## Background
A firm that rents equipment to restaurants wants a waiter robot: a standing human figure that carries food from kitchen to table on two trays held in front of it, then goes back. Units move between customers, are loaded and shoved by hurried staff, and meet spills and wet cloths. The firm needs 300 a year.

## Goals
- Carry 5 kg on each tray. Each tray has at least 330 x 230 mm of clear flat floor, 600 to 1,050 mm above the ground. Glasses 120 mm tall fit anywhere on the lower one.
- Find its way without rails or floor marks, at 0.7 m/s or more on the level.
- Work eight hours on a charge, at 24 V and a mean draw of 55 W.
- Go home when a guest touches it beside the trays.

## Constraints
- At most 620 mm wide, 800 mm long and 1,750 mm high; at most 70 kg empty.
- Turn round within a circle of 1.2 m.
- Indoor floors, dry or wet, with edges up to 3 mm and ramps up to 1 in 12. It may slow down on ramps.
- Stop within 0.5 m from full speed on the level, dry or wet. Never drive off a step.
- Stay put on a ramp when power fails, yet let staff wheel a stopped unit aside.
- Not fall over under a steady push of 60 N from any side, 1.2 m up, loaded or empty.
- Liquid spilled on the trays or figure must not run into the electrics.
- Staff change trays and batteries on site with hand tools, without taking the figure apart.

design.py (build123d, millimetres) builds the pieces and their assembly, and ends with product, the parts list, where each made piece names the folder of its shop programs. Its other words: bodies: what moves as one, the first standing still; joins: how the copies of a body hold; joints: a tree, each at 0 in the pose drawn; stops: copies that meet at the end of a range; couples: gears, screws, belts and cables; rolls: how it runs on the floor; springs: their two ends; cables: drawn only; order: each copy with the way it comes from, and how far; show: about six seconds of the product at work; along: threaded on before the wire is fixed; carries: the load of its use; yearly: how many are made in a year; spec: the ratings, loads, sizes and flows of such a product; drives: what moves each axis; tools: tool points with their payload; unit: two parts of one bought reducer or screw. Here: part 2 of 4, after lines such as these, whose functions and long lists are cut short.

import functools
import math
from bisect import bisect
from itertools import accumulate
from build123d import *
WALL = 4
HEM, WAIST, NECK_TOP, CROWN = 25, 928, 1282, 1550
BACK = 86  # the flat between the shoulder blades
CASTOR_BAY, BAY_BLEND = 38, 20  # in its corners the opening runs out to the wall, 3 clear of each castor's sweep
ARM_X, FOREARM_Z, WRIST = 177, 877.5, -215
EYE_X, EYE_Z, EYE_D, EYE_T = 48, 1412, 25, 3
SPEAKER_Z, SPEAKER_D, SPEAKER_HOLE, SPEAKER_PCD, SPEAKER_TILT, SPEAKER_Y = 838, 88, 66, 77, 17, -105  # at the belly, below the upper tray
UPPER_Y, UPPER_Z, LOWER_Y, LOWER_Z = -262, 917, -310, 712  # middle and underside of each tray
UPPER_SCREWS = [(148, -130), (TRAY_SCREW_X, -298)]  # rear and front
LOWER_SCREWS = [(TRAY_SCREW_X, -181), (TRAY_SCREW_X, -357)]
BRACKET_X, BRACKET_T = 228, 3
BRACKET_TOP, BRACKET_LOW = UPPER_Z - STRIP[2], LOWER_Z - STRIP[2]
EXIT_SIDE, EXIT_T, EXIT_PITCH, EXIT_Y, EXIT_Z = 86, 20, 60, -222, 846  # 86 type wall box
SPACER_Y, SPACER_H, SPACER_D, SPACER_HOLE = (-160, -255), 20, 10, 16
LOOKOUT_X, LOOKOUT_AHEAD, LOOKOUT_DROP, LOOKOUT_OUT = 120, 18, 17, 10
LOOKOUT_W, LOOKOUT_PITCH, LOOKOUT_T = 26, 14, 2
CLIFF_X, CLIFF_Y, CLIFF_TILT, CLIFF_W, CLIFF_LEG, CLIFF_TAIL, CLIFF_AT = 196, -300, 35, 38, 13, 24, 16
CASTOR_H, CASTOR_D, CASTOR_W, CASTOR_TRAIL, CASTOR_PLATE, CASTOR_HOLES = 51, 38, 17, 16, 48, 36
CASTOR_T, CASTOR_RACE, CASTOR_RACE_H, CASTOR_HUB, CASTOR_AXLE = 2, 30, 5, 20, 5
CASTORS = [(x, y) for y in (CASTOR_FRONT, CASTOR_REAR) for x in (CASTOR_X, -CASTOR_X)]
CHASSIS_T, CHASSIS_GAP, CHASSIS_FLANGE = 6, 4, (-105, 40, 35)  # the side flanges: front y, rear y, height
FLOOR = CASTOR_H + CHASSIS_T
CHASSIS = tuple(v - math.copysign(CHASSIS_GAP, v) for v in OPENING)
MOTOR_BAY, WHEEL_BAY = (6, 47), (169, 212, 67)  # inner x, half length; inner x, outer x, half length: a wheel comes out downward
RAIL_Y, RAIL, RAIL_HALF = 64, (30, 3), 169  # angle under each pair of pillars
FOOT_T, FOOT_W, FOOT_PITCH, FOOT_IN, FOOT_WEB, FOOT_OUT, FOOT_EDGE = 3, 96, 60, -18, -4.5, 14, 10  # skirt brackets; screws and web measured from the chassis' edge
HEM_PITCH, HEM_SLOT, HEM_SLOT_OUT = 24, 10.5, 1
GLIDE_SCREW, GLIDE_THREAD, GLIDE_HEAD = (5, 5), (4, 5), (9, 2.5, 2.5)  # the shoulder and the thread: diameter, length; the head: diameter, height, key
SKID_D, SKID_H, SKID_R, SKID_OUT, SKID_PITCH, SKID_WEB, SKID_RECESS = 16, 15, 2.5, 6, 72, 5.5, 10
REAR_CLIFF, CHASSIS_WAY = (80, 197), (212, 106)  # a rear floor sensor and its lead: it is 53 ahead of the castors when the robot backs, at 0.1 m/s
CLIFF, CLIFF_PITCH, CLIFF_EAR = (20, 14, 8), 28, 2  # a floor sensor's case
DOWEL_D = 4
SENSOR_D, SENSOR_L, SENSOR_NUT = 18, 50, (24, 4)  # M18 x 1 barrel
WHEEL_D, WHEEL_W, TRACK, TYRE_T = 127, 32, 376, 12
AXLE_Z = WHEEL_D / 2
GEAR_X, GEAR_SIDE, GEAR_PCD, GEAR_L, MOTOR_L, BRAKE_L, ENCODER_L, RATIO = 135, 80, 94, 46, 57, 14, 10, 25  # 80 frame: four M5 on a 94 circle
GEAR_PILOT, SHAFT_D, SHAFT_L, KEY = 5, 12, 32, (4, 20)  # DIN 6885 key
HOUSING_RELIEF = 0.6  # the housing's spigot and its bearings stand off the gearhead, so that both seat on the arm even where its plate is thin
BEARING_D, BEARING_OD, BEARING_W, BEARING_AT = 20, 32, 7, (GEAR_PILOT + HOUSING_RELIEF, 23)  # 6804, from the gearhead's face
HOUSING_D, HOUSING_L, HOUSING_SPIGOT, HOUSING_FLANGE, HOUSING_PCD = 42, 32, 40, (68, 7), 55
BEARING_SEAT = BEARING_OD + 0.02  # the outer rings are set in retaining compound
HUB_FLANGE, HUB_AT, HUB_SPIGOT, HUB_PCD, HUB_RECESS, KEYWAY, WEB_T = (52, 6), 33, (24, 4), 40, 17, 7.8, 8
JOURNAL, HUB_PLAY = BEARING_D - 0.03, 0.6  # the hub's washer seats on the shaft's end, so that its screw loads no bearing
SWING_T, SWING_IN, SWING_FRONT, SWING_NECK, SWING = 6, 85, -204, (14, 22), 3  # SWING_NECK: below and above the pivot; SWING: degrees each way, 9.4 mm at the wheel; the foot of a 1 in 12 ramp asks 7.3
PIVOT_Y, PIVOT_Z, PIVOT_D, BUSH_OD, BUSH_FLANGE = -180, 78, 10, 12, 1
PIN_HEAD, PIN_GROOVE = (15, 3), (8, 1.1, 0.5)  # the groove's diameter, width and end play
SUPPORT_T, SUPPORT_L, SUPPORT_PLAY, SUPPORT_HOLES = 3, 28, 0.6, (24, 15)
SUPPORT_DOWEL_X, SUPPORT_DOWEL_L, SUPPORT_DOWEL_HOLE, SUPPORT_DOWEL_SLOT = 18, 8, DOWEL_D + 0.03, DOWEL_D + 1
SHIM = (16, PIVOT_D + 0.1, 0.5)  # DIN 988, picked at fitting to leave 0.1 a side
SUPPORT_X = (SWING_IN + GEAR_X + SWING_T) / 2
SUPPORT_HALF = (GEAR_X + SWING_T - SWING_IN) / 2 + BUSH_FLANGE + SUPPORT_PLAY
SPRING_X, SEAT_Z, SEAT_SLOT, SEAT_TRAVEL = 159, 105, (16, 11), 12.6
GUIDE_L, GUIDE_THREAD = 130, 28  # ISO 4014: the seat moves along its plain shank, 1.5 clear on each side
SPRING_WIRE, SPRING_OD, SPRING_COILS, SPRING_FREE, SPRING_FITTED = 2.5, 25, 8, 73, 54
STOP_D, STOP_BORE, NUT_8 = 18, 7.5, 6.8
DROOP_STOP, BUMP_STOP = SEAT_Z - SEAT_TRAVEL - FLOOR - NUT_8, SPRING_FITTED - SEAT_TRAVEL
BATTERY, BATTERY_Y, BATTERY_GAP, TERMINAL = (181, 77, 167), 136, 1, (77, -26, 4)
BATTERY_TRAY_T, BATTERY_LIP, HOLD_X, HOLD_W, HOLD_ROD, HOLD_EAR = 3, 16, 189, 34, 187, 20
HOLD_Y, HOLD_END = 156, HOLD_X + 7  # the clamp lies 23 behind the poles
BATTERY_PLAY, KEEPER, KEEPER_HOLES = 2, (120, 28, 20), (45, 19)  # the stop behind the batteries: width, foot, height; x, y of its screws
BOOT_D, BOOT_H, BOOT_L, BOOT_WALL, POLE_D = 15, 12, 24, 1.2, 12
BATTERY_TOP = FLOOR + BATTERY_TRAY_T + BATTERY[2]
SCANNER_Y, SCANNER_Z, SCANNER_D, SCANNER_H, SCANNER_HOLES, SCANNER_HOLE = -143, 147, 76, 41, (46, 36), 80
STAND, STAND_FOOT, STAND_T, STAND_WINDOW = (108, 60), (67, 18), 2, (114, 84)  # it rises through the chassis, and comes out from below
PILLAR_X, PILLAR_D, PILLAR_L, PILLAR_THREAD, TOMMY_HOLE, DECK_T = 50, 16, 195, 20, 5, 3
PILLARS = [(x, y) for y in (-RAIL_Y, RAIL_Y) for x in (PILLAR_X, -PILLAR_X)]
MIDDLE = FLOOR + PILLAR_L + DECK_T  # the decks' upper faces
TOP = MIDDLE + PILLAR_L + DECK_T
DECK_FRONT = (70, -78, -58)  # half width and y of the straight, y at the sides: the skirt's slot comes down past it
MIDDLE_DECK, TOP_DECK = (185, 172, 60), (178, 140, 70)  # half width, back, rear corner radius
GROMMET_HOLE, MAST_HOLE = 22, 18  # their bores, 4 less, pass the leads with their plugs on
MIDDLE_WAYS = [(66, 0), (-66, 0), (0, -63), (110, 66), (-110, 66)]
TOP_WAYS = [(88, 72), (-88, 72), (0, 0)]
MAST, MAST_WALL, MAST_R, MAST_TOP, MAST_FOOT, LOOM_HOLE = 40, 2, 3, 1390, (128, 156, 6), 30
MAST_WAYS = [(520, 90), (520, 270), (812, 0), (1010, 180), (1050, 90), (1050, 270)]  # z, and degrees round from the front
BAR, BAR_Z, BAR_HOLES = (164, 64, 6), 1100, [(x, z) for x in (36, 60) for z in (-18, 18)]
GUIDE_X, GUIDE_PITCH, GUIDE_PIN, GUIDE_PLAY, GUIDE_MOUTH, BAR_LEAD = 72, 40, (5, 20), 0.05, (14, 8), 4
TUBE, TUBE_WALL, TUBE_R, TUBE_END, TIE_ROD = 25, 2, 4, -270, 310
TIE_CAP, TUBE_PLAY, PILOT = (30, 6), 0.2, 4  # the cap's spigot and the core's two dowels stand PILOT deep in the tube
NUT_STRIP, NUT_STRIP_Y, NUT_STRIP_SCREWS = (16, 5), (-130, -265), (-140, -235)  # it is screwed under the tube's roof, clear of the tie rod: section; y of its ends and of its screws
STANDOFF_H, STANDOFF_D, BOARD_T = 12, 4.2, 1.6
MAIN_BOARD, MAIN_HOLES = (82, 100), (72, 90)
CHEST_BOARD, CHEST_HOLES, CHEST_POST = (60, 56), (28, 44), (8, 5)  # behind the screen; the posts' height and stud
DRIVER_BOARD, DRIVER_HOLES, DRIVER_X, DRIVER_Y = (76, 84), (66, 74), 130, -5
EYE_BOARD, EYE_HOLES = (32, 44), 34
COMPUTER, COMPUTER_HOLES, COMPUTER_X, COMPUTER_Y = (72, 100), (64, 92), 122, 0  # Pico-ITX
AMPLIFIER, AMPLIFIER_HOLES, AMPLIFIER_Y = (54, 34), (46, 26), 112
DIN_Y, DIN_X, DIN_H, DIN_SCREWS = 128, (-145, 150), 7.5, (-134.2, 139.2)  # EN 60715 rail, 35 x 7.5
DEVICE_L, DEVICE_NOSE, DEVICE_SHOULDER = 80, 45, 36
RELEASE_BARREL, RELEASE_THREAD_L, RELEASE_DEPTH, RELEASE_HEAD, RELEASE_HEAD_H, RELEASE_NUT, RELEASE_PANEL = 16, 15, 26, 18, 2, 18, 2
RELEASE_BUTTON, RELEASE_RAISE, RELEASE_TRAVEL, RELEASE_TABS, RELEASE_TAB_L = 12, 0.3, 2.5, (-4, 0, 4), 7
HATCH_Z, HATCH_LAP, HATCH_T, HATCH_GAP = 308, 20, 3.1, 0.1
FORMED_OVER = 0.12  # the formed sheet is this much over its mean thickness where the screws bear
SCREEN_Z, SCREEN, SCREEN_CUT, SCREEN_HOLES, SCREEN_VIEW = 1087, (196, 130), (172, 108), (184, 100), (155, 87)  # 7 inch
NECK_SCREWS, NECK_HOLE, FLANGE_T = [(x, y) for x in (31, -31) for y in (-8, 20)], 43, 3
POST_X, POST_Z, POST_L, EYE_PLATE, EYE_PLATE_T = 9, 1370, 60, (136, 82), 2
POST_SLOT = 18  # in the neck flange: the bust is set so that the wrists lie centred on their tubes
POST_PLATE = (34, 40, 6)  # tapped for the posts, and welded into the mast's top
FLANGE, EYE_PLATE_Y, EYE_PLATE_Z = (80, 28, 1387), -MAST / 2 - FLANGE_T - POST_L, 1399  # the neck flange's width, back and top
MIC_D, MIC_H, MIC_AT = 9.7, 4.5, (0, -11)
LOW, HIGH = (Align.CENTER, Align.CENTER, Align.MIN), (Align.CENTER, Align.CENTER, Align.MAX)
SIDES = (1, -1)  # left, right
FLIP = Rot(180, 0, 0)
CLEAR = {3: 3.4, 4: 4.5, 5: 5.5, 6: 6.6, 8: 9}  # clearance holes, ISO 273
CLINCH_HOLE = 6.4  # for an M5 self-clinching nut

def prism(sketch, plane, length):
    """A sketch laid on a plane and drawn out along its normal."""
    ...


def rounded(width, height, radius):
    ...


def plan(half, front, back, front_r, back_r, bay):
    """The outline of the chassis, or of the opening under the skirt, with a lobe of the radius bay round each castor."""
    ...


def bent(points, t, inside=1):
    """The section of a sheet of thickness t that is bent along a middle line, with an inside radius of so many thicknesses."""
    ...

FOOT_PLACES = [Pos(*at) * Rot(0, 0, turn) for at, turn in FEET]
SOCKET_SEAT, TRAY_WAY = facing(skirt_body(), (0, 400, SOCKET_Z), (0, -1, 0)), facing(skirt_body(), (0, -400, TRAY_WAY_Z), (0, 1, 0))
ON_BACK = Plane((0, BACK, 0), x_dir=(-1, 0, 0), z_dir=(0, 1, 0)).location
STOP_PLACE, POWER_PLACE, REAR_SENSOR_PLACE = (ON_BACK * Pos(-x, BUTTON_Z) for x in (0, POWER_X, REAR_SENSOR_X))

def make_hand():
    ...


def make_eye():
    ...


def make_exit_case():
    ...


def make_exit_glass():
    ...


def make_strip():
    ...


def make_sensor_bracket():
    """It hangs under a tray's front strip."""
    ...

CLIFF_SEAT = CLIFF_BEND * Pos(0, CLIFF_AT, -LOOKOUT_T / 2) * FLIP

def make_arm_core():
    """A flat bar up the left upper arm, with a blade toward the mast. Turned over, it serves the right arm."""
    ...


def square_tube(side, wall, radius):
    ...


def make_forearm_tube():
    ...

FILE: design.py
# From the spigot's end to the rim: radius, z
CAP_SPIGOT = TUBE / 2 - TUBE_WALL - TUBE_PLAY
CAP_PROFILE = [(CAP_SPIGOT - 1, -PILOT), (CAP_SPIGOT, 1 - PILOT), (CAP_SPIGOT, 0), (TIE_CAP[0] / 2, 0)]


def make_tie_cap():
    """It is centred in the tube's mouth, and spreads the tie nut's force over the tube's end."""
    rim, thick = TIE_CAP[0] / 2, TIE_CAP[1]
    return turned([(CLEAR[8] / 2, -PILOT), *CAP_PROFILE, (rim, thick - 1), (rim - 1, thick), (CLEAR[8] / 2, thick)])


def make_nut_strip():
    """Two small screws fix it in the forearm's tube on the bench, with its tapped holes under the tube's."""
    with BuildPart() as strip:
        with BuildSketch():
            with Locations((0, sum(NUT_STRIP_Y) / 2)):
                RectangleRounded(NUT_STRIP[0], NUT_STRIP_Y[0] - NUT_STRIP_Y[1], 1)
            for d, rows in ((5, SPACER_Y), (3, NUT_STRIP_SCREWS)):
                with Locations(*[(0, y) for y in rows]):
                    Circle(d / 2, mode=Mode.SUBTRACT)
        extrude(amount=NUT_STRIP[1])
    return strip.part


# ---- Chassis

CASTOR_SCREWS = [(x + s * CASTOR_HOLES / 2, y + t * CASTOR_HOLES / 2) for x, y in CASTORS for s in SIDES for t in SIDES]
SUPPORT_SCREWS = [(side * SUPPORT_X + s * SUPPORT_HOLES[0] / 2, PIVOT_Y + t * SUPPORT_HOLES[1] / 2) for side in SIDES for s in SIDES for t in SIDES]
SUPPORT_DOWELS = [(side * SUPPORT_X + s * SUPPORT_DOWEL_X, PIVOT_Y) for side in SIDES for s in SIDES]
KEEPER_Y = BATTERY_Y + BATTERY[1] / 2 + BATTERY_PLAY
KEEPER_SCREWS = [(s * KEEPER_HOLES[0], KEEPER_Y + KEEPER_HOLES[1]) for s in SIDES]
STAND_SCREWS = [(s * STAND_FOOT[0], SCANNER_Y + t * STAND_FOOT[1]) for s in SIDES for t in SIDES]
FOOT_SCREWS = [place * Pos(FOOT_IN, s * FOOT_PITCH / 2, CASTOR_H - FOOT_T) * Rot(180, 0, 0) for place in FOOT_PLACES for s in SIDES]
SKIDS = [place * Pos(SKID_OUT, s * SKID_PITCH / 2, HEM - FOOT_T) * FLIP for place in FOOT_PLACES[1::2] for s in SIDES]


def make_chassis():
    half, (front, rear, high), t = CHASSIS[0], CHASSIS_FLANGE, CHASSIS_T
    with BuildPart() as chassis:
        with BuildSketch(Plane.XY.offset(CASTOR_H)) as flat:
            add(plan(*CHASSIS, CASTOR_BAY - CHASSIS_GAP))
            for s in SIDES:
                with Locations((s * (MOTOR_BAY[0] + WHEEL_BAY[1]) / 2, 0)):
                    RectangleRounded(WHEEL_BAY[1] - MOTOR_BAY[0], 2 * MOTOR_BAY[1], 6, mode=Mode.SUBTRACT)
                with Locations((s * (WHEEL_BAY[0] + WHEEL_BAY[1]) / 2, 0)):
                    RectangleRounded(WHEEL_BAY[1] - WHEEL_BAY[0], 2 * WHEEL_BAY[2], 6, mode=Mode.SUBTRACT)
                with Locations((s * half, front - t / 2), (s * half, rear + t / 2)):  # bend reliefs
                    SlotOverall(5 * t + 2, t, mode=Mode.SUBTRACT)
                with Locations((s * half, (front + rear) / 2)):
                    Rectangle(4 * t, rear - front, mode=Mode.SUBTRACT)
            with Locations((0, SCANNER_Y)):
                RectangleRounded(*STAND_WINDOW, 8, mode=Mode.SUBTRACT)
            for d, places in ((5, [*CASTOR_SCREWS, *SUPPORT_SCREWS, *STAND_SCREWS, *KEEPER_SCREWS, *(tuple(p.position)[:2] for p in FOOT_SCREWS)]),
                              (6, [(s * HOLD_X, HOLD_Y) for s in SIDES]), (DOWEL_D, SUPPORT_DOWELS), (MAST_HOLE, [(s * CHASSIS_WAY[0], CHASSIS_WAY[1]) for s in SIDES]),
                              (3, [(side * REAR_CLIFF[0] + s * CLIFF_PITCH / 2, REAR_CLIFF[1]) for side in SIDES for s in SIDES]),
                              (CLEAR[8], [*PILLARS, *((s * SPRING_X, t * RAIL_Y) for s in SIDES for t in SIDES)])):
                with Locations(*places):
                    Circle(d / 2, mode=Mode.SUBTRACT)
        extrude(amount=t)
        for s in SIDES:
            section = [(s * (half - 2.5 * t), CASTOR_H + t / 2), (s * (half - t / 2), CASTOR_H + t / 2), (s * (half - t / 2), CASTOR_H + high)]
            add(prism(bent(section, t), Plane.XZ.offset(-rear), rear - front))
        fillet(chassis.edges().filter_by(Axis.X).group_by(Axis.Z)[-1], 6)
    return chassis.part


def make_rail():
    """An angle across the chassis' underside; its origin is the corner."""
    leg, wall = RAIL
    with BuildPart() as rail:
        with BuildSketch(Plane.YZ):
            Polygon((0, 0), (leg, 0), (leg, wall), (wall, wall), (wall, leg), (0, leg), align=None)
        extrude(amount=RAIL_HALF, both=True)
        with Locations(*[(s * x, leg / 2, wall) for x in (PILLAR_X, SPRING_X) for s in SIDES]):
            Hole(CLEAR[8] / 2)
    return rail.part


def make_skirt_bracket():
    top, low = CASTOR_H - FOOT_T / 2, HEM - FOOT_T / 2
    with BuildPart() as bracket:
        add(prism(bent([(FOOT_IN - 9, top), (FOOT_WEB, top), (FOOT_WEB, low), (FOOT_OUT + FOOT_EDGE, low)], FOOT_T), Plane.XZ.offset(-FOOT_W / 2), FOOT_W))
        fillet(bracket.edges().filter_by(Axis.Z).filter_by(lambda e: e.length < FOOT_T + 0.1), 5)
        with BuildSketch():
            with Locations((FOOT_IN, 0)), GridLocations(0, FOOT_PITCH, 1, 2):
                Circle(CLEAR[5] / 2)
            with Locations((FOOT_OUT + HEM_SLOT_OUT, 0)), GridLocations(0, HEM_PITCH, 1, 2):
                SlotOverall(HEM_SLOT, CLEAR[5])
            with Locations((SKID_OUT, 0)), GridLocations(0, SKID_PITCH, 1, 2):
                Circle(2.5)
        extrude(amount=CASTOR_H, mode=Mode.SUBTRACT)
    return bracket.part


def make_scanner_stand():
    side, foot, top, low = (STAND[0] - STAND_T) / 2, STAND_FOOT[0] + 9, SCANNER_Z - CASTOR_H - STAND_T / 2, -STAND_T / 2
    with BuildPart() as stand:
        add(prism(bent([(-foot, low), (-side, low), (-side, top), (side, top), (side, low), (foot, low)], STAND_T), Plane.XZ.offset(-STAND[1] / 2), STAND[1]))
        with Locations((0, 0, top + STAND_T)):
            Hole(9)
            with GridLocations(*SCANNER_HOLES, 2, 2):
                Hole(CLEAR[3] / 2)
            with GridLocations(2 * STAND_FOOT[0], 2 * STAND_FOOT[1], 2, 2):
                Hole(CLEAR[5] / 2)
    return stand.part


# ---- Drive units. Round pieces lie along z, with the gearhead's face at z = 0

AXLES = [Plane((s * GEAR_X, 0, AXLE_Z), x_dir=(0, s, 0), z_dir=(s, 0, 0)).location for s in SIDES]
PIVOTS = [Plane((s * SUPPORT_X, PIVOT_Y, PIVOT_Z), x_dir=(0, s, 0), z_dir=(s, 0, 0)).location for s in SIDES]
PIN_GRIP = SUPPORT_HALF + SUPPORT_T
WEB_AT, HUB_FLOOR = HUB_AT + HUB_FLANGE[1], SHAFT_L - HUB_PLAY


def circle_of(pcd, start=0):
    return [Rot(0, 0, start + 90 * k) * Pos(pcd / 2, 0) for k in range(4)]


@functools.cache
def make_left_swing_arm():
    t, half = SWING_T, GEAR_SIDE / 2 + 2
    main, ear, front, (neck, crest) = GEAR_X + t / 2, SWING_IN + t / 2, SWING_FRONT + t / 2, SWING_NECK
    near, far, bend, eye = RAIL_Y - 15, RAIL_Y + 15, SEAT_Z - t, PIVOT_Y + neck + t
    with BuildSketch() as side:
        Polygon((front - t, PIVOT_Z - neck), (eye, PIVOT_Z - neck), (-half, PIVOT_Z - neck + 4), (-half, AXLE_Z - half), (half, AXLE_Z - half), (half, PIVOT_Z - 5),
                (far, PIVOT_Z), (far, bend), (half, bend), (half, AXLE_Z + half), (-half, AXLE_Z + half), (eye, PIVOT_Z + crest), (front - t, PIVOT_Z + crest), align=None)
        fillet([v for v in side.vertices() if v.X > front and abs(v.Y - bend) > 0.1], 4)
        with Locations(((half + near) / 2, bend)):  # bend relief
            SlotOverall(3 * t, near - half, rotation=90, mode=Mode.SUBTRACT)
        with Locations((PIVOT_Y, PIVOT_Z)):
            Circle(BUSH_OD / 2, mode=Mode.SUBTRACT)
        with Locations((0, AXLE_Z)):
            Circle(HOUSING_SPIGOT / 2, mode=Mode.SUBTRACT)
            with Locations(*circle_of(GEAR_PCD, 45)):
                Circle(CLEAR[5] / 2, mode=Mode.SUBTRACT)
            with Locations(*circle_of(HOUSING_PCD)):
                Circle(2.5, mode=Mode.SUBTRACT)
    with BuildPart() as arm:
        add(prism(bent([(main, far + 1), (main, front), (ear, front), (ear, PIVOT_Y + neck)], t), Plane.XY, 2 * AXLE_Z))
        add(prism(side.sketch, Plane.YZ, 2 * GEAR_X), mode=Mode.INTERSECT)
        add(prism(bent([(main, bend - 1), (main, SEAT_Z + t / 2), (SPRING_X + 12, SEAT_Z + t / 2)], t), Plane.XZ.offset(-far), far - near))
        fillet(arm.edges().filter_by(Axis.Z).group_by(Axis.X)[-1], 6)
        with BuildSketch(Plane.XY.offset(SEAT_Z)):  # passes the spring's guide bolt
            with Locations((SPRING_X, RAIL_Y)):
                SlotOverall(*SEAT_SLOT, rotation=90)
        extrude(amount=t, mode=Mode.SUBTRACT)
    return arm.part


def make_right_swing_arm():
    with BuildPart() as arm:
        add(make_left_swing_arm().mirror(Plane.YZ))
    return arm.part


def pivot_support_blank():
    """As it is cut, bent and reamed."""
    leg, low, pin = SUPPORT_HALF + SUPPORT_T / 2, SUPPORT_T / 2, PIVOT_Z - FLOOR
    with BuildPart() as support:
        add(prism(bent([(-leg, pin + 13), (-leg, low), (leg, low), (leg, pin + 13)], SUPPORT_T), Plane.XZ.offset(-SUPPORT_L / 2), SUPPORT_L))
        fillet(support.edges().filter_by(Axis.X).group_by(Axis.Z)[-1], 12)
        with Locations((0, 0, SUPPORT_T)), GridLocations(*SUPPORT_HOLES, 2, 2):
            Hole(CLEAR[5] / 2)
        with Locations((-SUPPORT_DOWEL_X, 0, SUPPORT_T)):
            Hole(SUPPORT_DOWEL_HOLE / 2)
        with Locations((0, 0, pin)):
            Cylinder(PIVOT_D / 2, 4 * leg, rotation=(0, 90, 0), mode=Mode.SUBTRACT)
    return support.part


def make_pivot_support():
    with BuildPart() as support:
        add(pivot_support_blank())
        with BuildSketch():
            with Locations((SUPPORT_DOWEL_X, 0)):
                SlotOverall(SUPPORT_DOWEL_SLOT, SUPPORT_DOWEL_HOLE)
        extrude(amount=SUPPORT_T, mode=Mode.SUBTRACT)
    return support.part


def turned(profile):
    """A piece of revolution about z, from its (radius, z) corners."""
    with BuildPart() as piece:
        with BuildSketch(Plane.XZ):
            Polygon(*profile, align=None)
        revolve(axis=Axis.Z)
    return piece.part


def make_pivot_pin():
    """Its head lies outboard; the groove takes a DIN 6799 clip of size 8. The centre hole stays in its tip."""
    r, head, top, (root, wide, play) = PIVOT_D / 2 - 0.02, PIN_HEAD[0] / 2, PIN_GRIP + PIN_HEAD[1], PIN_GROOVE
    groove = -PIN_GRIP - play
    return turned([(0, top), (head - 0.5, top), (head, top - 0.5), (head, PIN_GRIP), (r, PIN_GRIP), (r, groove), (root / 2, groove), (root / 2, groove - wide),
                   (r, groove - wide), (r, groove - 3.2), (r - 0.8, groove - 4), (1, groove - 4), (0, groove - 2.27)])


def make_bearing_housing():
    seat, lip, (flange, thick) = BEARING_SEAT / 2, BEARING_AT[1] + BEARING_W, HOUSING_FLANGE
    spigot, body, start = HOUSING_SPIGOT / 2 - 0.1, HOUSING_D / 2, HOUSING_RELIEF
    with BuildPart() as housing:
        add(turned([(seat + 0.5, start), (spigot - 0.5, start), (spigot, start + 0.5), (spigot, SWING_T), (flange / 2, SWING_T), (flange / 2, SWING_T + thick), (body, SWING_T + thick),
                    (body, HOUSING_L - 0.5), (body - 0.5, HOUSING_L), (seat - 2, HOUSING_L), (seat - 2, lip), (seat, lip), (seat, start + 0.5)]))
        with Locations((0, 0, SWING_T + thick)), Locations(*circle_of(HOUSING_PCD)):
            Hole(CLEAR[5] / 2)
    return housing.part


def make_bearing_spacer():
    with BuildPart() as spacer:
        Cylinder(BEARING_OD / 2 - 0.05, BEARING_AT[1] - BEARING_AT[0] - BEARING_W, align=LOW)
        Hole(BEARING_OD / 2 - 2)
    return spacer.part


def make_wheel_hub():
    start, shoulder, end = BEARING_AT[0], BEARING_AT[1] + BEARING_W, WEB_AT + HUB_SPIGOT[1]
    bore, journal, flange, spigot = SHAFT_D / 2, JOURNAL / 2, HUB_FLANGE[0] / 2, HUB_SPIGOT[0] / 2 - 0.03
    with BuildPart() as hub:
        add(turned([(bore + 0.5, start), (journal - 0.5, start), (journal, start + 0.5), (journal, shoulder), (journal + 1.5, shoulder), (journal + 1.5, HUB_AT),
                    (flange, HUB_AT), (flange, WEB_AT), (spigot, WEB_AT), (spigot, end - 0.5), (spigot - 0.5, end), (HUB_RECESS / 2, end), (HUB_RECESS / 2, HUB_FLOOR),
                    (bore, HUB_FLOOR), (bore, start + 0.5)]))
        Box(KEYWAY, KEY[0], end, align=(Align.MIN, Align.CENTER, Align.MIN), mode=Mode.SUBTRACT)  # DIN 6885 keyway
        with Locations((0, 0, WEB_AT)), Locations(*circle_of(HUB_PCD, 45)):
            Hole(2.5)
    return hub.part


def make_spring():
    with BuildPart() as spring:
        Cylinder(SPRING_OD / 2, SPRING_FITTED, align=LOW)
        Hole(SPRING_OD / 2 - SPRING_WIRE)
    return spring.part


# ---- Battery holder, decks and mast


def make_battery_tray():
    """It has a lip in front only: the batteries slide straight in."""
    t, half = BATTERY_TRAY_T, BATTERY[0] + BATTERY_GAP / 2
    wall = BATTERY[1] / 2 + BATTERY_PLAY + t / 2
    with BuildPart() as tray:
        add(prism(bent([(-wall, BATTERY_LIP), (-wall, t / 2), (BATTERY[1] / 2, t / 2)], t), Plane.YZ.offset(-half), 2 * half))
        with BuildSketch(), Locations((0, HOLD_Y - BATTERY_Y)):
            RectangleRounded(2 * HOLD_END, HOLD_EAR, 6)
        extrude(amount=t)
        with Locations(*[(s * HOLD_X, HOLD_Y - BATTERY_Y, t) for s in SIDES]):
            Hole(CLEAR[6] / 2)
        with Locations(*[(x, y - BATTERY_Y, t) for x, y in CASTOR_SCREWS if abs(x) < half and abs(y - BATTERY_Y) < BATTERY[1] / 2]):  # for the tips of the castors' screws
            Hole(3.5)
    return tray.part


def make_battery_stop():
    t, (wide, foot, high) = BATTERY_TRAY_T, KEEPER
    with BuildPart() as stop:
        add(prism(bent([(t / 2, high), (t / 2, t / 2), (foot, t / 2)], t), Plane.YZ.offset(-wide / 2), wide))
        fillet(stop.edges().filter_by(Axis.Y).group_by(Axis.Z)[-1] + stop.edges().filter_by(Axis.Z).group_by(Axis.Y)[-1], 4)
        with Locations(*[(s * KEEPER_HOLES[0], KEEPER_HOLES[1], t) for s in SIDES]):
            Hole(CLEAR[5] / 2)
    return stop.part


def make_battery_clamp():
    """A channel with flat ears, whose slots open forward: with its nuts slackened it pulls off the rods."""
    t, half = BATTERY_TRAY_T, BATTERY[0] - 5
    wall = (HOLD_W - t) / 2
    with BuildPart() as clamp:
        add(prism(bent([(-wall, BATTERY_LIP), (-wall, t / 2), (wall, t / 2), (wall, BATTERY_LIP)], t), Plane.YZ.offset(-half), 2 * half))
        fillet(clamp.edges().filter_by(Axis.Y).group_by(Axis.Z)[-1], 4)
        with BuildSketch():
            RectangleRounded(2 * HOLD_END, HOLD_W - 4 * t, 2)
            with Locations(*[(s * HOLD_X, -HOLD_W / 2) for s in SIDES]):
                SlotCenterToCenter(HOLD_W, CLEAR[6], rotation=90, mode=Mode.SUBTRACT)
        extrude(amount=t)
    return clamp.part


def make_pillar():
    with BuildPart() as pillar:
        Cylinder(PILLAR_D / 2, PILLAR_L, align=LOW)
        chamfer(pillar.edges().filter_by(GeomType.CIRCLE), 0.5)
        with Locations(Pos(0, 0, PILLAR_L), Rot(180, 0, 0)):
            Hole(4, PILLAR_THREAD)
            Hole(3.4, PILLAR_THREAD + 4)
        with Locations((0, 0, PILLAR_L / 2)):
            Cylinder(TOMMY_HOLE / 2, 2 * PILLAR_D, rotation=(90, 0, 0), mode=Mode.SUBTRACT)
    return pillar.part


def corners(pitch):
    return [Pos(s * pitch[0] / 2, t * pitch[1] / 2) for s in SIDES for t in SIDES]


# Each board's place, on its deck's underside
MAIN_PLACE = Pos(0, 0, MIDDLE - DECK_T)
DRIVER_PLACES = [Pos(s * DRIVER_X, DRIVER_Y, MIDDLE - DECK_T) for s in SIDES]
COMPUTER_PLACES = [Pos(s * COMPUTER_X, COMPUTER_Y, TOP - DECK_T) for s in SIDES]
AMPLIFIER_PLACE = Pos(0, AMPLIFIER_Y, TOP - DECK_T)
MIDDLE_STANDOFFS = [*(MAIN_PLACE * c for c in corners(MAIN_HOLES)), *(p * c for p in DRIVER_PLACES for c in corners(DRIVER_HOLES))]
TOP_STANDOFFS = [*(p * c for p in COMPUTER_PLACES for c in corners(COMPUTER_HOLES)), *(AMPLIFIER_PLACE * c for c in corners(AMPLIFIER_HOLES))]


def deck(half, back, radius, ways, standoffs):
    straight, front, side = DECK_FRONT
    with BuildSketch() as outline:
        Polygon((straight, front), (half, side), (half, back), (-half, back), (-half, side), (-straight, front), align=None)
        fillet(outline.vertices().group_by(Axis.Y)[-1], radius)
        fillet(outline.vertices().group_by(Axis.Y)[1], 8)
        for d, places in ((CLEAR[8], PILLARS), (GROMMET_HOLE, ways), (STANDOFF_D, [tuple(p.position)[:2] for p in standoffs])):
            with Locations(*places):
                Circle(d / 2, mode=Mode.SUBTRACT)
    return outline.sketch


def make_middle_deck():
    with BuildPart() as plate:
        extrude(deck(*MIDDLE_DECK, MIDDLE_WAYS, MIDDLE_STANDOFFS), amount=DECK_T, dir=(0, 0, 1))
        with Locations(*[(x, DIN_Y, DECK_T) for x in DIN_SCREWS]):
            Hole(CLINCH_HOLE / 2)
    return plate.part


def make_top_deck():
    with BuildPart() as plate:
        extrude(deck(*TOP_DECK, TOP_WAYS, TOP_STANDOFFS), amount=DECK_T, dir=(0, 0, 1))
    return plate.part


def make_mast_foot():
    with BuildPart() as foot:
        with BuildSketch():
            RectangleRounded(*MAST_FOOT[:2], 12)
            Circle(LOOM_HOLE / 2, mode=Mode.SUBTRACT)
            with Locations(*PILLARS):
                Circle(CLEAR[8] / 2, mode=Mode.SUBTRACT)
        extrude(amount=MAST_FOOT[2])
    return foot.part


MAST_LOW = TOP + MAST_FOOT[2]
MAST_PLACES = [Pos(0, 0, z) * Rot(0, 0, turn) * Pos(0, -MAST / 2) * Rot(90, 0, 0) for z, turn in MAST_WAYS]
POSTS = [Pos(s * POST_X, -MAST / 2, POST_Z) * Rot(90, 0, 0) for s in SIDES]


def make_mast():
    with BuildPart() as mast:
        add(prism(square_tube(MAST, MAST_WALL, MAST_R), Plane.XY.offset(MAST_LOW), MAST_TOP - MAST_LOW))
        with Locations(*MAST_PLACES):
            Hole(MAST_HOLE / 2, MAST_WALL + 1)
        with Locations(*POSTS):
            Hole(CLEAR[6] / 2, MAST_WALL + 1)
    return mast.part


def shoulder_bar_blank():
    """As it leaves the laser, with the mouths of its slots. Its upper edge lies toward -y, and the cores bear on z = 0."""
    top, (wide, deep) = -BAR[1] / 2, GUIDE_MOUTH
    with BuildPart() as bar:
        with BuildSketch() as outline:
            Rectangle(*BAR[:2])
            fillet(outline.vertices(), 2)
            with Locations(*[(s * x, z) for x, z in BAR_HOLES for s in SIDES]):
                Circle(CLEAR[6] / 2, mode=Mode.SUBTRACT)
            with Locations(*corners(CHEST_HOLES)):
                Circle(1.5, mode=Mode.SUBTRACT)
            with GridLocations(2 * GUIDE_X, 0, 2, 1):
                Polygon((-wide / 2, top), (wide / 2, top), (GUIDE_PIN[0] / 2, top + deep), (-GUIDE_PIN[0] / 2, top + deep), align=None, mode=Mode.SUBTRACT)
        extrude(amount=BAR[2])
    return bar.part


def make_shoulder_bar():
    top = -BAR[1] / 2
    with BuildPart() as bar:
        add(shoulder_bar_blank())
        with BuildSketch(), Locations((0, GUIDE_PITCH / 2 + top)), GridLocations(2 * GUIDE_X, 0, 2, 1):
            SlotCenterToCenter(BAR[1], GUIDE_PIN[0] + GUIDE_PLAY, rotation=90)
        extrude(amount=BAR[2], mode=Mode.SUBTRACT)
        with BuildSketch(Plane.YZ):  # the lead-in
            Polygon((top, 0), (top + BAR_LEAD, 0), (top, BAR_LEAD), align=None)
        extrude(amount=BAR[0], both=True, mode=Mode.SUBTRACT)
    return bar.part


def make_post_plate():
    with BuildPart() as plate:
        with BuildSketch():
            RectangleRounded(*POST_PLATE[:2], 2)
            with GridLocations(2 * POST_X, 0, 2, 1):
                Circle(3, mode=Mode.SUBTRACT)
        extrude(amount=POST_PLATE[2])
    return plate.part


# ---- Inside the head

EYE_PLATE_PLACE = Pos(0, EYE_PLATE_Y, EYE_PLATE_Z) * Rot(90, 0, 0)
EYE_SPOTS = [Pos(s * EYE_X, EYE_Z - EYE_PLATE_Z) for s in SIDES]
EYE_STANDOFFS = [spot * Pos(0, s * EYE_HOLES / 2) for spot in EYE_SPOTS for s in SIDES]


def make_neck_flange():
    """A fork round the mast, on the head's floor; its upright leg is screwed to the mast."""
    (wide, back, top), floor, front = FLANGE, NECK_TOP + WALL, -MAST / 2 - FLANGE_T / 2
    with BuildPart() as flange:
        add(prism(bent([(back, floor + FLANGE_T / 2), (front, floor + FLANGE_T / 2), (front, top)], FLANGE_T), Plane.YZ.offset(-wide / 2), wide))
        fillet(flange.edges().filter_by(Axis.Y).group_by(Axis.Z)[-1], 12)
        with BuildSketch(Plane.XZ):
            with Locations((0, floor)):
                RectangleRounded(MAST + 1, 32, 4)
            with Locations(*[(s * POST_X, POST_Z) for s in SIDES]):
                SlotOverall(POST_SLOT, CLEAR[6], rotation=90)
        extrude(amount=MAST, both=True, mode=Mode.SUBTRACT)
        with Locations(*[(x, y, floor + FLANGE_T) for x, y in NECK_SCREWS]):
            Hole(CLINCH_HOLE / 2)
    return flange.part

def make_eye_plate():
    with BuildPart() as plate:
        with BuildSketch():
            RectangleRounded(*EYE_PLATE, 10)
            for d, places in ((CLEAR[6], [(s * POST_X, POST_Z - EYE_PLATE_Z) for s in SIDES]), (STANDOFF_D, EYE_STANDOFFS), (MAST_HOLE, EYE_SPOTS), (MIC_D + 0.3, [MIC_AT])):
                with Locations(*places):
                    Circle(d / 2, mode=Mode.SUBTRACT)
        extrude(amount=EYE_PLATE_T)
    return plate.part


# ---- Circuit boards


def board(size, holes):
    with BuildPart() as bare:
        with BuildSketch():
            RectangleRounded(*size, 3)
            with Locations(*holes):
                Circle(1.6, mode=Mode.SUBTRACT)
        extrude(amount=BOARD_T)
    return bare.part


def make_main_board():
    return board(MAIN_BOARD, corners(MAIN_HOLES))


def make_driver_board():
    return board(DRIVER_BOARD, corners(DRIVER_HOLES))


def make_chest_board():
    return board(CHEST_BOARD, corners(CHEST_HOLES))


def make_eye_board():
    return board(EYE_BOARD, [(0, s * EYE_HOLES / 2) for s in SIDES])


# ---- Bought units


def make_gearhead():
    with BuildPart() as case:
        with BuildSketch():
            RectangleRounded(GEAR_SIDE, GEAR_SIDE, 6)
        extrude(amount=-GEAR_L)
        Cylinder(BEARING_OD / 2 - 0.02, GEAR_PILOT, align=LOW)
        with Locations((0, 0, -12)):
            Cylinder(25, GEAR_L, align=HIGH, mode=Mode.SUBTRACT)
        Hole(11.55)
        Cylinder(14, GEAR_PILOT, align=LOW, mode=Mode.SUBTRACT)
        with Locations(*circle_of(GEAR_PCD, 45)):
            Hole(2.5, 10)
    return case.part


def make_gearhead_output():
    with BuildPart() as output:
        add(turned([(0, -22), (4.5, -22), (4.5, -34), (24, -34), (24, -12.1), (11.5, -12.1), (11.5, GEAR_PILOT), (SHAFT_D / 2 - 0.01, GEAR_PILOT),
                    (SHAFT_D / 2 - 0.01, SHAFT_L - 0.5), (SHAFT_D / 2 - 0.5, SHAFT_L), (0, SHAFT_L)]))
        add(KEY_PLACE * make_key(), mode=Mode.SUBTRACT)
        with Locations((0, 0, SHAFT_L)):
            Hole(2.5, 13)
    return output.part


KEY_PLACE = Pos(SHAFT_D / 2 - 2.5, 0, (GEAR_PILOT + SHAFT_L) / 2) * Rot(0, 90, 0)
MOTOR_END, MOTOR_D, BRAKE_D, ENCODER_D = -GEAR_L - MOTOR_L, 76, 48, 38


def make_key():
    with BuildPart() as key:
        with BuildSketch():
            SlotOverall(KEY[1], KEY[0])
        extrude(amount=KEY[0])
    return key.part


def make_motor_stator():
    with BuildPart() as stator:
        with BuildSketch(Plane.XY.offset(-GEAR_L)):
            RectangleRounded(GEAR_SIDE, GEAR_SIDE, 6)
        extrude(amount=-8)
        with Locations((0, 0, MOTOR_END)):
            Cylinder(MOTOR_D / 2, MOTOR_L, align=LOW)
            chamfer(stator.edges().group_by(Axis.Z)[0], 3)
            Hole(4.05)
        with Locations((0, 0, MOTOR_END + MOTOR_L / 2)):
            Cylinder(20.5, MOTOR_L - 19.8, mode=Mode.SUBTRACT)
    return stator.part


def make_motor_rotor():
    with BuildPart() as rotor:
        with Locations((0, 0, MOTOR_END + MOTOR_L / 2)):
            Cylinder(20, MOTOR_L - 20)
        with Locations((0, 0, 15 - GEAR_L)):
            Cylinder(4, 13 + MOTOR_L + BRAKE_L + ENCODER_L, align=HIGH)
    return rotor.part


def make_brake():
    """Springs close it on the motor's shaft, and its coil opens it."""
    with BuildPart() as brake:
        with Locations((0, 0, MOTOR_END)):
            Cylinder(BRAKE_D / 2, BRAKE_L, align=HIGH)
            chamfer(brake.edges().group_by(Axis.Z)[0], 1)
            Hole(4.1)
    return brake.part


def make_encoder():
    with BuildPart() as encoder:
        with Locations((0, 0, MOTOR_END - BRAKE_L)):
            Cylinder(ENCODER_D / 2, ENCODER_L, align=HIGH)
            fillet(encoder.edges().group_by(Axis.Z)[0], 2)
            Hole(4.1, ENCODER_L - 1)
    return encoder.part


WHEEL_AT = (TRACK - WHEEL_W) / 2 - GEAR_X


def make_wheel_rim():
    bed, bore, end = WHEEL_D / 2 - TYRE_T, HUB_SPIGOT[0] / 2, WHEEL_AT + WHEEL_W
    with BuildPart() as rim:
        add(turned([(bore, WEB_AT + 0.5), (bore + 0.5, WEB_AT), (bed - 4, WEB_AT), (bed - 4, WHEEL_AT), (bed, WHEEL_AT), (bed, end), (bed - 4, end), (bed - 5, WEB_AT + WEB_T), (bore, WEB_AT + WEB_T)]))
        with Locations(*circle_of(HUB_PCD, 45)):
            Hole(CLEAR[5] / 2)
    return rim.part


def make_tyre():
    with BuildPart() as tyre:
        with Locations((0, 0, WHEEL_AT)):
            Cylinder(WHEEL_D / 2, WHEEL_W, align=LOW)
            fillet(tyre.edges().filter_by(GeomType.CIRCLE), 5)
            Hole(WHEEL_D / 2 - TYRE_T)
    return tyre.part


def sleeve(outside, bore, length, edge=0):
    with BuildPart() as part:
        Cylinder(outside / 2, length, align=LOW)
        Hole(bore / 2)
        if edge:
            chamfer(part.edges().filter_by(GeomType.CIRCLE), edge)
    return part.part


def make_bush():
    """Its flange lies on z = 0."""
    return turned([(PIVOT_D / 2 + 0.01, -6), (BUSH_OD / 2, -6), (BUSH_OD / 2, 0), (9, 0), (9, BUSH_FLANGE), (PIVOT_D / 2 + 0.01, BUSH_FLANGE)])


def make_clip():
    with BuildPart() as clip:
        with BuildSketch():
            Circle(8)
            Circle(4, mode=Mode.SUBTRACT)
            Polygon((0, -3.3), (8, -3.3), (8, 3.3), (0, 3.3), align=None, mode=Mode.SUBTRACT)
        extrude(amount=1)
    return clip.part


CASTOR_AXLE_PLACE = Pos(0, CASTOR_TRAIL, CASTOR_D / 2 - CASTOR_H) * Rot(0, 90, 0)


def make_castor_plate():
    crown = CASTOR_T + CASTOR_RACE_H + CASTOR_T
    with BuildPart() as plate:
        with BuildSketch():
            RectangleRounded(CASTOR_PLATE, CASTOR_PLATE, 5)
            with GridLocations(CASTOR_HOLES, CASTOR_HOLES, 2, 2):
                Circle(CLEAR[5] / 2, mode=Mode.SUBTRACT)
        extrude(amount=-CASTOR_T)
        add(turned([(0, -CASTOR_T), (CASTOR_RACE / 2 - 3, -CASTOR_T), (CASTOR_RACE / 2 - 1, -CASTOR_T - CASTOR_RACE_H / 2 + 0.1), (3.5, -CASTOR_T - CASTOR_RACE_H / 2 + 0.1),
                    (3.5, -crown - 0.1), (5, -crown - 0.1), (3, -crown - 1.5), (0, -crown - 1.5)]))  # upper race and king pin
    return plate.part


def make_castor_fork():
    top = -CASTOR_T - CASTOR_RACE_H
    with BuildPart() as fork:
        with BuildSketch(Plane.YZ):
            with Locations((CASTOR_TRAIL, CASTOR_D / 2 - CASTOR_H)):
                Circle(6)
            with Locations((0, top - CASTOR_T)):
                Rectangle(CASTOR_RACE, 2 * CASTOR_T)
            make_hull()
        extrude(amount=CASTOR_HUB / 2 + CASTOR_T, both=True)
        with Locations((0, 0, top - CASTOR_T)):
            Box(CASTOR_HUB, 2 * CASTOR_D, CASTOR_H, align=HIGH, mode=Mode.SUBTRACT)
        with Locations((0, 0, top)):
            Cone(CASTOR_RACE / 2, CASTOR_RACE / 2 - 1, CASTOR_RACE_H / 2, align=LOW)  # lower race
            Hole(3.6)
        with Locations(CASTOR_AXLE_PLACE):
            Cylinder(CASTOR_AXLE / 2, CASTOR_HUB + 2 * CASTOR_T + 2)
    return fork.part


def make_castor_wheel():
    with BuildPart() as wheel:
        with Locations(CASTOR_AXLE_PLACE):
            Cylinder(CASTOR_D / 2, CASTOR_W)
            fillet(wheel.edges().filter_by(GeomType.CIRCLE), 3)
            Cylinder(6, CASTOR_HUB - 0.4)
            Hole(CASTOR_AXLE / 2 + 0.1)
    return wheel.part


def make_skid():
    with BuildPart() as skid:
        Cylinder(SKID_D / 2, SKID_H, align=LOW)
        fillet(skid.edges().group_by(Axis.Z)[-1], SKID_R)
        with Locations((0, 0, SKID_H)):
            CounterBoreHole(CLEAR[5] / 2, SKID_RECESS / 2, SKID_H - SKID_WEB)
    return skid.part


def make_scanner_base():
    with BuildPart() as base:
        Cylinder(SCANNER_D / 2, SCANNER_H / 2, align=LOW)
        chamfer(base.edges().group_by(Axis.Z)[-1], 2)
        with Locations((0, 0, SCANNER_H / 2)):
            Hole(10.1, 12)
        with GridLocations(*SCANNER_HOLES, 2, 2):
            Cylinder(1.5, 6, align=LOW, mode=Mode.SUBTRACT)
    return base.part


def make_scanner_head():
    low = SCANNER_H / 2 + 0.5
    with BuildPart() as head:
        with Locations((0, 0, low)):
            Cylinder(SCANNER_D / 2 - 2, SCANNER_H - low, align=LOW)
            fillet(head.edges().group_by(Axis.Z)[-1], 5)
            Cylinder(10, 12.4, align=HIGH)
        with Locations(*[Pos(s * 11, -SCANNER_D / 2, low + 8) * Rot(90, 0, 0) for s in SIDES]):  # laser and lens
            Hole(4.5, 7)
    return head.part


def make_sensor():
    """An M18 x 1 barrel that looks along z from its face at z = 0."""
    with BuildPart() as sensor:
        Cylinder(SENSOR_D / 2, SENSOR_L, align=HIGH)
        chamfer(sensor.edges().filter_by(GeomType.CIRCLE), 0.6)
        Hole(SENSOR_D / 2 - 2, 0.8)
    return sensor.part


def make_floor_sensor():
    """It looks along z, and lies on its two ears."""
    with BuildPart() as sensor:
        with BuildSketch():
            RectangleRounded(CLIFF_PITCH + 8, CLIFF[1], 3)
            with GridLocations(CLIFF_PITCH, 0, 2, 1):
                Circle(CLEAR[3] / 2, mode=Mode.SUBTRACT)
        extrude(amount=CLIFF_EAR)
        Box(*CLIFF, align=LOW)
        with Locations((0, 0, CLIFF[2])), GridLocations(7, 0, 2, 1):  # emitter and lens
            Hole(2, 0.8)
    return sensor.part


def make_battery():
    pitch, y, high = TERMINAL
    with BuildPart() as battery:
        with BuildSketch():
            RectangleRounded(*BATTERY[:2], 4)
        extrude(amount=BATTERY[2])
        with Locations(*[(s * pitch, y, BATTERY[2] + high) for s in SIDES]):
            Cylinder(POLE_D / 2, high, align=HIGH)
            Hole(2.5, 9)
    return battery.part


def make_ring_terminal():
    with BuildPart() as terminal:
        with BuildSketch():
            Circle(4.75)
            Rectangle(9, 5.6, align=(Align.MIN, Align.CENTER))
            Circle(2.65, mode=Mode.SUBTRACT)
        extrude(amount=1)
        with BuildSketch(Plane.YZ.offset(8.3)):
            with Locations((0, 2.8)):
                Circle(3.35)
                Circle(2, mode=Mode.SUBTRACT)
        extrude(amount=13.5)
    return terminal.part


def make_pole_boot():
    """It grips the pole, and its hood covers the lug. It stands on the battery's lid, z = 0."""
    with BuildPart() as boot:
        Cylinder(BOOT_D / 2, BOOT_H, align=LOW)
        Box(BOOT_L, 10, BOOT_H, align=(Align.MIN, Align.CENTER, Align.MIN))
        fillet(boot.edges().group_by(Axis.Z)[-1], 1)
        Cylinder(POLE_D / 2 - 0.1, BOOT_H - BOOT_WALL, align=LOW, mode=Mode.SUBTRACT)
        Box(BOOT_L, 10 - 2 * BOOT_WALL, BOOT_H - BOOT_WALL, align=(Align.MIN, Align.CENTER, Align.MIN), mode=Mode.SUBTRACT)
    return boot.part


def make_din_rail():
    with BuildPart() as rail:
        with BuildSketch(Plane.YZ.offset(DIN_X[0])):  # EN 60715, 35 x 7.5
            half = [(13.5, 0), (13.5, DIN_H - 1), (17.5, DIN_H - 1), (17.5, DIN_H), (12.5, DIN_H), (12.5, 1)]
            Polygon(*half, *[(-y, z) for y, z in half[::-1]], align=None)
        extrude(amount=DIN_X[1] - DIN_X[0])
        with Locations(*[(x, 0, 1) for x in DIN_SCREWS]):
            Hole(CLEAR[5] / 2)
    return rail.part


def rail_device(x, wide, high):
    """A DIN 43880 case that clips on the rail, with its terminals on both shoulders."""
    with BuildPart() as device:
        with BuildSketch(Plane.YZ):
            half = [(14.5, 3), (DEVICE_L / 2, 3), (DEVICE_L / 2, DIN_H + DEVICE_SHOULDER), (DEVICE_NOSE / 2, DIN_H + DEVICE_SHOULDER), (DEVICE_NOSE / 2, DIN_H + high)]
            clip = [(17.5, DIN_H), (17.5, DIN_H - 1), (14.5, DIN_H - 1)]
            Polygon(*clip, *half, *[(-y, z) for y, z in (clip + half)[::-1]], align=None)
        extrude(amount=wide / 2, both=True)
        with Locations((0, 0, DIN_H + DEVICE_SHOULDER)), GridLocations(9, (DEVICE_L + DEVICE_NOSE) / 2, wide // 9, 2):
            Hole(3, 1.5)
    return device.part


def module(size, holes, block):
    with BuildPart() as unit:
        add(board(size, corners(holes)))
        Box(size[0] - 18, size[1], BOARD_T + block, align=LOW)
    return unit.part


def make_speaker():
    with BuildPart() as speaker:
        add(turned([(0, -32), (20, -32), (20, -18), (SPEAKER_HOLE / 2 - 1, -6), (SPEAKER_HOLE / 2 - 1, 0), (SPEAKER_D / 2, 0), (SPEAKER_D / 2, 3), (33, 3), (30, 6), (0, 6)]))
        with Locations((0, 0, 6)):
            for ring_r, count in ((8, 6), (16, 12), (24, 18)):  # grille
                with PolarLocations(ring_r, count):
                    Hole(2, 3)
        with Locations(*circle_of(SPEAKER_PCD, 45)):
            Hole(CLEAR[4] / 2)
    return speaker.part


SCREEN_RIM, SCREEN_DEEP = 3, 20


def make_screen_case():
    with BuildPart() as case:
        with BuildSketch():
            RectangleRounded(*SCREEN, 6)
            with Locations(*corners(SCREEN_HOLES)):  # wide enough for the torso's growth
                Circle(CLEAR[5] / 2, mode=Mode.SUBTRACT)
        extrude(amount=SCREEN_RIM)
        extrude(rounded(SCREEN_CUT[0] - 2, SCREEN_CUT[1] - 2, 7), amount=-SCREEN_DEEP)
        add(make_screen_glass(), mode=Mode.SUBTRACT)
    return case.part


def make_screen_glass():
    with BuildPart() as glass:
        with Locations((0, 0, SCREEN_RIM)):
            Box(*SCREEN_VIEW, 2, align=HIGH)
    return glass.part


def make_stop_body():
    with BuildPart() as body:
        add(turned([(0, -13), (11, -13), (11, 0), (14.75, 0), (14.75, 11), (9.15, 11), (9.15, 5), (0, 5)]))
        fillet(body.edges().group_by(Axis.Z)[-1].sort_by(SortBy.RADIUS)[-1], 1.2)
    return body.part


def make_stop_head():
    with BuildPart() as head:
        add(turned([(0, 10.2), (9, 10.2), (9, 20), (20, 20), (20, 39), (0, 39)]))
        fillet(head.edges().filter_by(GeomType.CIRCLE).group_by(Axis.Z)[-1], 9.5)
    return head.part


def make_stop_contacts():
    with BuildPart() as contacts:
        with Locations((0, 0, -13)):
            Box(29.5, 29.5, 6, align=HIGH)
            with GridLocations(0, 10, 1, 2):
                Box(38, 9.7, 34, align=HIGH)
    return contacts.part


def make_power_body():
    with BuildPart() as body:
        add(turned([(0, -30), (10, -30), (10, -16), (11, -16), (11, 0), (12.5, 0), (12.5, 1.4), (11.7, 2.2), (8.6, 2.2), (8.6, -3.4), (0, -3.4)]))
        with Locations((0, 0, -30)), Locations((0, 0), *circle_of(11)):
            Box(0.5, 2.8, 7, align=HIGH)
    return body.part


def make_power_button():
    with BuildPart() as button:
        with Locations((0, 0, 2.5)):
            Cylinder(8.5, 2.8, align=HIGH)
    return button.part


def make_release_body():
    with BuildPart() as body:
        Cylinder(RELEASE_HEAD / 2, RELEASE_HEAD_H, align=LOW)
        chamfer(body.edges().sort_by(Axis.Z)[-1], 0.8)
        Cylinder(RELEASE_BARREL / 2, RELEASE_THREAD_L, align=HIGH)
        Cylinder(RELEASE_BARREL / 2 - 1, RELEASE_DEPTH, align=HIGH)  # plastic switch block
        with Locations(*[(x, 0, -RELEASE_DEPTH - RELEASE_TAB_L) for x in RELEASE_TABS]):
            Box(0.5, 2.8, RELEASE_TAB_L, align=LOW)
            with Locations(Location((0, 0, 2), (0, 90, 0))):
                Cylinder(0.6, 1, mode=Mode.SUBTRACT)
        with Locations((0, 0, RELEASE_HEAD_H - 2.6 - RELEASE_TRAVEL)):
            Cylinder(RELEASE_BUTTON / 2 + 0.1, 9, align=LOW, mode=Mode.SUBTRACT)
    return body.part


def make_release_button():
    with BuildPart() as button:
        with Locations((0, 0, RELEASE_HEAD_H - 2.5)):
            Cylinder(RELEASE_BUTTON / 2, 2.5 + RELEASE_RAISE, align=LOW)
        fillet(button.edges().sort_by(Axis.Z)[-1], 0.25)
    return button.part


def make_release_nut():
    with BuildPart() as nut:
        with BuildSketch(Plane.XY.offset(-RELEASE_PANEL)):
            RegularPolygon(RELEASE_NUT / 2, 6, major_radius=False)
            Circle(RELEASE_BARREL / 2 + 0.04, mode=Mode.SUBTRACT)
        extrude(amount=-3)
    return nut.part


def make_charge_socket():
    with BuildPart() as socket:
        add(turned([(0, -7.5), (8, -7.5), (8, -2.5), (9.5, -2.5), (9.5, 0), (8, 0), (8, 11.5), (6.6, 11.5), (6.6, 1), (0, 1)]))
        with Locations((0, 0, -12)), PolarLocations(3.8, 3, start_angle=30):
            Cylinder(1, 21.5, align=LOW)
    return socket.part


def make_socket_cap():
    """It is pushed over the socket's thread, whose end lies at z = 0."""
    return turned([(0, 0), (7.9, 0), (7.9, -5), (9.5, -5), (9.5, 1), (8.5, 2), (0, 2)])


def grommet(hole, panel):
    """The panel lies below z = 0. One for a thick panel has a narrow lip on the side that is pushed through."""
    r, rim, bore = hole / 2, hole / 2 + 2.5, hole - 4
    lip = rim if panel <= DECK_T else r + 1
    with BuildPart() as ring_part:
        add(turned([(bore / 2, 2), (rim, 2), (rim, 0), (r, 0), (r, -panel), (lip, -panel), (lip, -panel - 2), (bore / 2, -panel - 2)]))
        fillet(ring_part.edges().filter_by(GeomType.CIRCLE).group_by(SortBy.RADIUS)[-1], 0.8)
    return ring_part.part


# ---- Fasteners: the face that bears lies at z = 0


def screw(d, length, head, high, key, domed=False):
    with BuildPart() as part:
        Cylinder(head / 2, high, align=LOW)
        top = part.edges().group_by(Axis.Z)[-1]
        if domed:
            fillet(top, 0.8 * high)
        else:
            chamfer(top, 0.08 * d)
        Cylinder(d / 2, length, align=HIGH)
        chamfer(part.edges().group_by(Axis.Z)[0], 0.12 * d)
        with BuildSketch(Plane.XY.offset(high)):
            RegularPolygon(key / 2, 6, major_radius=False)
        extrude(amount=-0.55 * high, mode=Mode.SUBTRACT)
    return part.part


def cap_screw(d, length):  # ISO 4762
    return screw(d, length, *{5: (8.5, 5, 4), 6: (10, 6, 5), 8: (13, 8, 6)}[d])


def button_screw(d, length):  # ISO 7380
    return screw(d, length, *{3: (5.7, 1.65, 2), 4: (7.6, 2.2, 2.5), 5: (9.5, 2.75, 3), 6: (10.5, 3.3, 4)}[d], domed=True)


def make_glide_screw():
    """A low-head shoulder screw. Its shoulder seats on the insert, and the piece under its head stays free to slide."""
    with BuildPart() as part:
        with Locations((0, 0, GLIDE_SCREW[1])):
            add(screw(GLIDE_THREAD[0], GLIDE_SCREW[1] + GLIDE_THREAD[1], *GLIDE_HEAD))
        Cylinder(GLIDE_SCREW[0] / 2, GLIDE_SCREW[1], align=LOW)
    return part.part


def hexagon(flats, high, bore=0, shank=(0, 0), collar=0):
    """A nut, a hexagon bolt or a hexagon post."""
    with BuildPart() as part:
        with BuildSketch():
            RegularPolygon(flats / 2, 6, major_radius=False)
        extrude(amount=high)
        if collar:
            Cylinder(0.45 * flats, collar, align=LOW)
        if bore:
            Hole(bore / 2)
        if shank[0]:
            Cylinder(shank[0] / 2, shank[1], align=HIGH)
    return part.part


def make_post():
    with BuildPart() as post:
        Cylinder(5.9, POST_L, align=LOW)
        chamfer(post.edges().filter_by(GeomType.CIRCLE), 0.8)
        with BuildSketch():
            RegularPolygon(5, 6, major_radius=False, rotation=30)
        extrude(amount=POST_L, mode=Mode.INTERSECT)
        with Locations((0, 0, POST_L)):
            Hole(3, 12)
        Cylinder(2.35, 1.5, align=HIGH)  # undercut
        with Locations((0, 0, -1.5)):
            Cylinder(3, 8.5, align=HIGH)
        chamfer(post.edges().group_by(Axis.Z)[0], 0.6)
    return post.part


def make_chest_post():
    with BuildPart() as post:
        add(hexagon(5.5, CHEST_POST[0], shank=(3, CHEST_POST[1])))
        with Locations((0, 0, CHEST_POST[0])):
            Hole(1.5, 6)
    return post.part


def rod(d, length):
    with BuildPart() as part:
        Cylinder(d / 2, length, align=HIGH)
        chamfer(part.edges().group_by(Axis.Z)[0], 0.6)
    return part.part


def dowel(d, length):  # ISO 2338
    with BuildPart() as pin:
        Cylinder(d / 2, length, align=LOW)
        chamfer(pin.edges().filter_by(GeomType.CIRCLE), 0.1 * d)
    return pin.part


def make_insert():
    return turned([(2, 0), (2.5, 0), (2.5, -WALL), (2, -WALL)])


def make_clinch_nut():
    return turned([(2.5, -0.9), (CLINCH_HOLE / 2, -0.9), (CLINCH_HOLE / 2, 0), (4.35, 0), (4.35, 2), (2.5, 2)])


def make_lock_washer():
    with BuildPart() as washer:
        add(sleeve(9.2, 5.6, 1.2))
        with Locations(Pos(4.6, 0, 0.6) * Rot(30, 0, 0)):
            Box(4.6, 0.3, 5, mode=Mode.SUBTRACT)
    return washer.part


# ---- Where things sit

BATTERIES = [Pos(s * (BATTERY[0] + BATTERY_GAP) / 2, BATTERY_Y, FLOOR + BATTERY_TRAY_T) for s in SIDES]
# Minus, the two ends of the link, and plus, from left to right
POLES = [b * Pos(s * TERMINAL[0], TERMINAL[1], BATTERY[2] + TERMINAL[2]) * Rot(0, 0, turn)
         for (b, s), turn in zip([(b, s) for b in BATTERIES for s in SIDES], (-152, -90, -90, -28))]
SCANNER_PLACE, DIN_PLACE = Pos(0, SCANNER_Y, SCANNER_Z), Pos(0, DIN_Y, MIDDLE)
SOCKET_PLACE = SOCKET_SEAT * Pos(0, 0, -WALL - 0.1)
HATCH_FACE = HATCH_GAP + HATCH_T + FORMED_OVER
LINK_Z = BATTERY_TOP + TERMINAL[2] + 2.8  # the lugs' barrels
CHEST_PLACE = ON_BACK * Pos(0, BAR_Z, MAST / 2 + BAR[2] + CHEST_POST[0] - BACK)
SCREEN_PLACE = ON_BACK * Pos(0, SCREEN_Z)
EXITS = [Plane((s * (BRACKET_X + BRACKET_T / 2), EXIT_Y, EXIT_Z), x_dir=(0, s, 0), z_dir=(s, 0, 0)).location for s in SIDES]
FOREARMS = [Pos(s * ARM_X, 0, FOREARM_Z) for s in SIDES]
TUBE_ENDS = [place * Pos(0, TUBE_END) * Rot(90, 0, 0) for place in FOREARMS]
TRAY_ROWS = [(x, y, z) for rows, z in ((LOWER_SCREWS, LOWER_Z), (UPPER_SCREWS, UPPER_Z)) for x, y in rows]
LOOKOUTS = [Pos(s * LOOKOUT_X, rows[1][1], z) for rows, z in ((UPPER_SCREWS, BRACKET_TOP), (LOWER_SCREWS, BRACKET_LOW)) for s in SIDES]
# Each barrel sensor's panel: its outer face and its thickness, and how far the sensor stands out. Three infrared ones, then two ultrasonic ones
PANELS = [(REAR_SENSOR_PLACE, WALL, 7), *((place * Pos(0, -LOOKOUT_AHEAD, -LOOKOUT_DROP) * Rot(90, 0, 0), LOOKOUT_T, LOOKOUT_OUT) for place in LOOKOUTS)]
CLIFF_BRACKETS = [Pos(s * CLIFF_X, CLIFF_Y, BRACKET_LOW - BRACKET_T) for s in SIDES]
FLOOR_SENSORS = [*(place * CLIFF_SEAT for place in CLIFF_BRACKETS), *(Pos(s * REAR_CLIFF[0], REAR_CLIFF[1], CASTOR_H) * FLIP for s in SIDES)]
LOOKOUT_SCREWS = [place * Pos(s * LOOKOUT_PITCH / 2, 0, -LOOKOUT_T) * FLIP for place in [*LOOKOUTS, *CLIFF_BRACKETS] for s in SIDES]
STANDOFFS = [*MIDDLE_STANDOFFS, *TOP_STANDOFFS, *(EYE_PLATE_PLACE * p for p in EYE_STANDOFFS)]
ON_STANDOFFS = Pos(0, 0, STANDOFF_H)

if __name__ == "__main__":
    rail, skirt_bracket, support, pin, pillar = make_rail(), make_skirt_bracket(), make_pivot_support(), make_pivot_pin(), make_pillar()
    housing, spacer, hub, spring = make_bearing_housing(), make_bearing_spacer(), make_wheel_hub(), make_spring()
    gearhead, output, stator, rotor, encoder = make_gearhead(), make_gearhead_output(), make_motor_stator(), make_motor_rotor(), make_encoder()
    key, rim, tyre, bush, clip = make_key(), make_wheel_rim(), make_tyre(), make_bush(), make_clip()
    inner_ring, outer_ring, shim = sleeve(23.8, BEARING_D, BEARING_W, 0.3), sleeve(BEARING_OD, 24.2, BEARING_W, 0.3), sleeve(*SHIM)
    droop_stop, bump_stop, nut_strip = sleeve(STOP_D, STOP_BORE, DROOP_STOP), sleeve(STOP_D, STOP_BORE, BUMP_STOP), make_nut_strip()
    castor_plate, castor_fork, castor_wheel = make_castor_plate(), make_castor_fork(), make_castor_wheel()
    battery, terminal, sensor, sensor_nut = make_battery(), make_ring_terminal(), make_sensor(), hexagon(*SENSOR_NUT, SENSOR_D)
    driver, eye_board, computer = make_driver_board(), make_eye_board(), module(COMPUTER, COMPUTER_HOLES, 18)
    core, tube, hand, strip, sensor_bracket, eye = make_arm_core(), make_forearm_tube(), make_hand(), make_strip(), make_sensor_bracket(), make_eye()
    exit_case, exit_glass, post, end_stop = make_exit_case(), make_exit_glass(), make_post(), sleeve(SPACER_D, 5.3, 10)
    deck_grommet, mast_grommet, standoff = grommet(GROMMET_HOLE, DECK_T), grommet(MAST_HOLE, MAST_WALL), sleeve(STANDOFF_D, 3, STANDOFF_H)
    button = {size: button_screw(*size) for size in ((3, 6), (4, 8), (4, 12), (4, 16), (5, 8), (5, 10), (5, 16), (5, 30), (6, 10))}
    cap = {size: cap_screw(*size) for size in ((5, 12), (5, 14), (6, 16), (8, 20), (8, 25))}
    guide_bolt, stud, hold_rod, tie_rod = hexagon(13, 5.3, shank=(8, GUIDE_L)), rod(8, 35), rod(6, HOLD_ROD), rod(8, TIE_ROD)
    nut_6, nut_8, clinch_nut, insert = hexagon(10, 5.2, 6), hexagon(13, NUT_8, 8), make_clinch_nut(), make_insert()
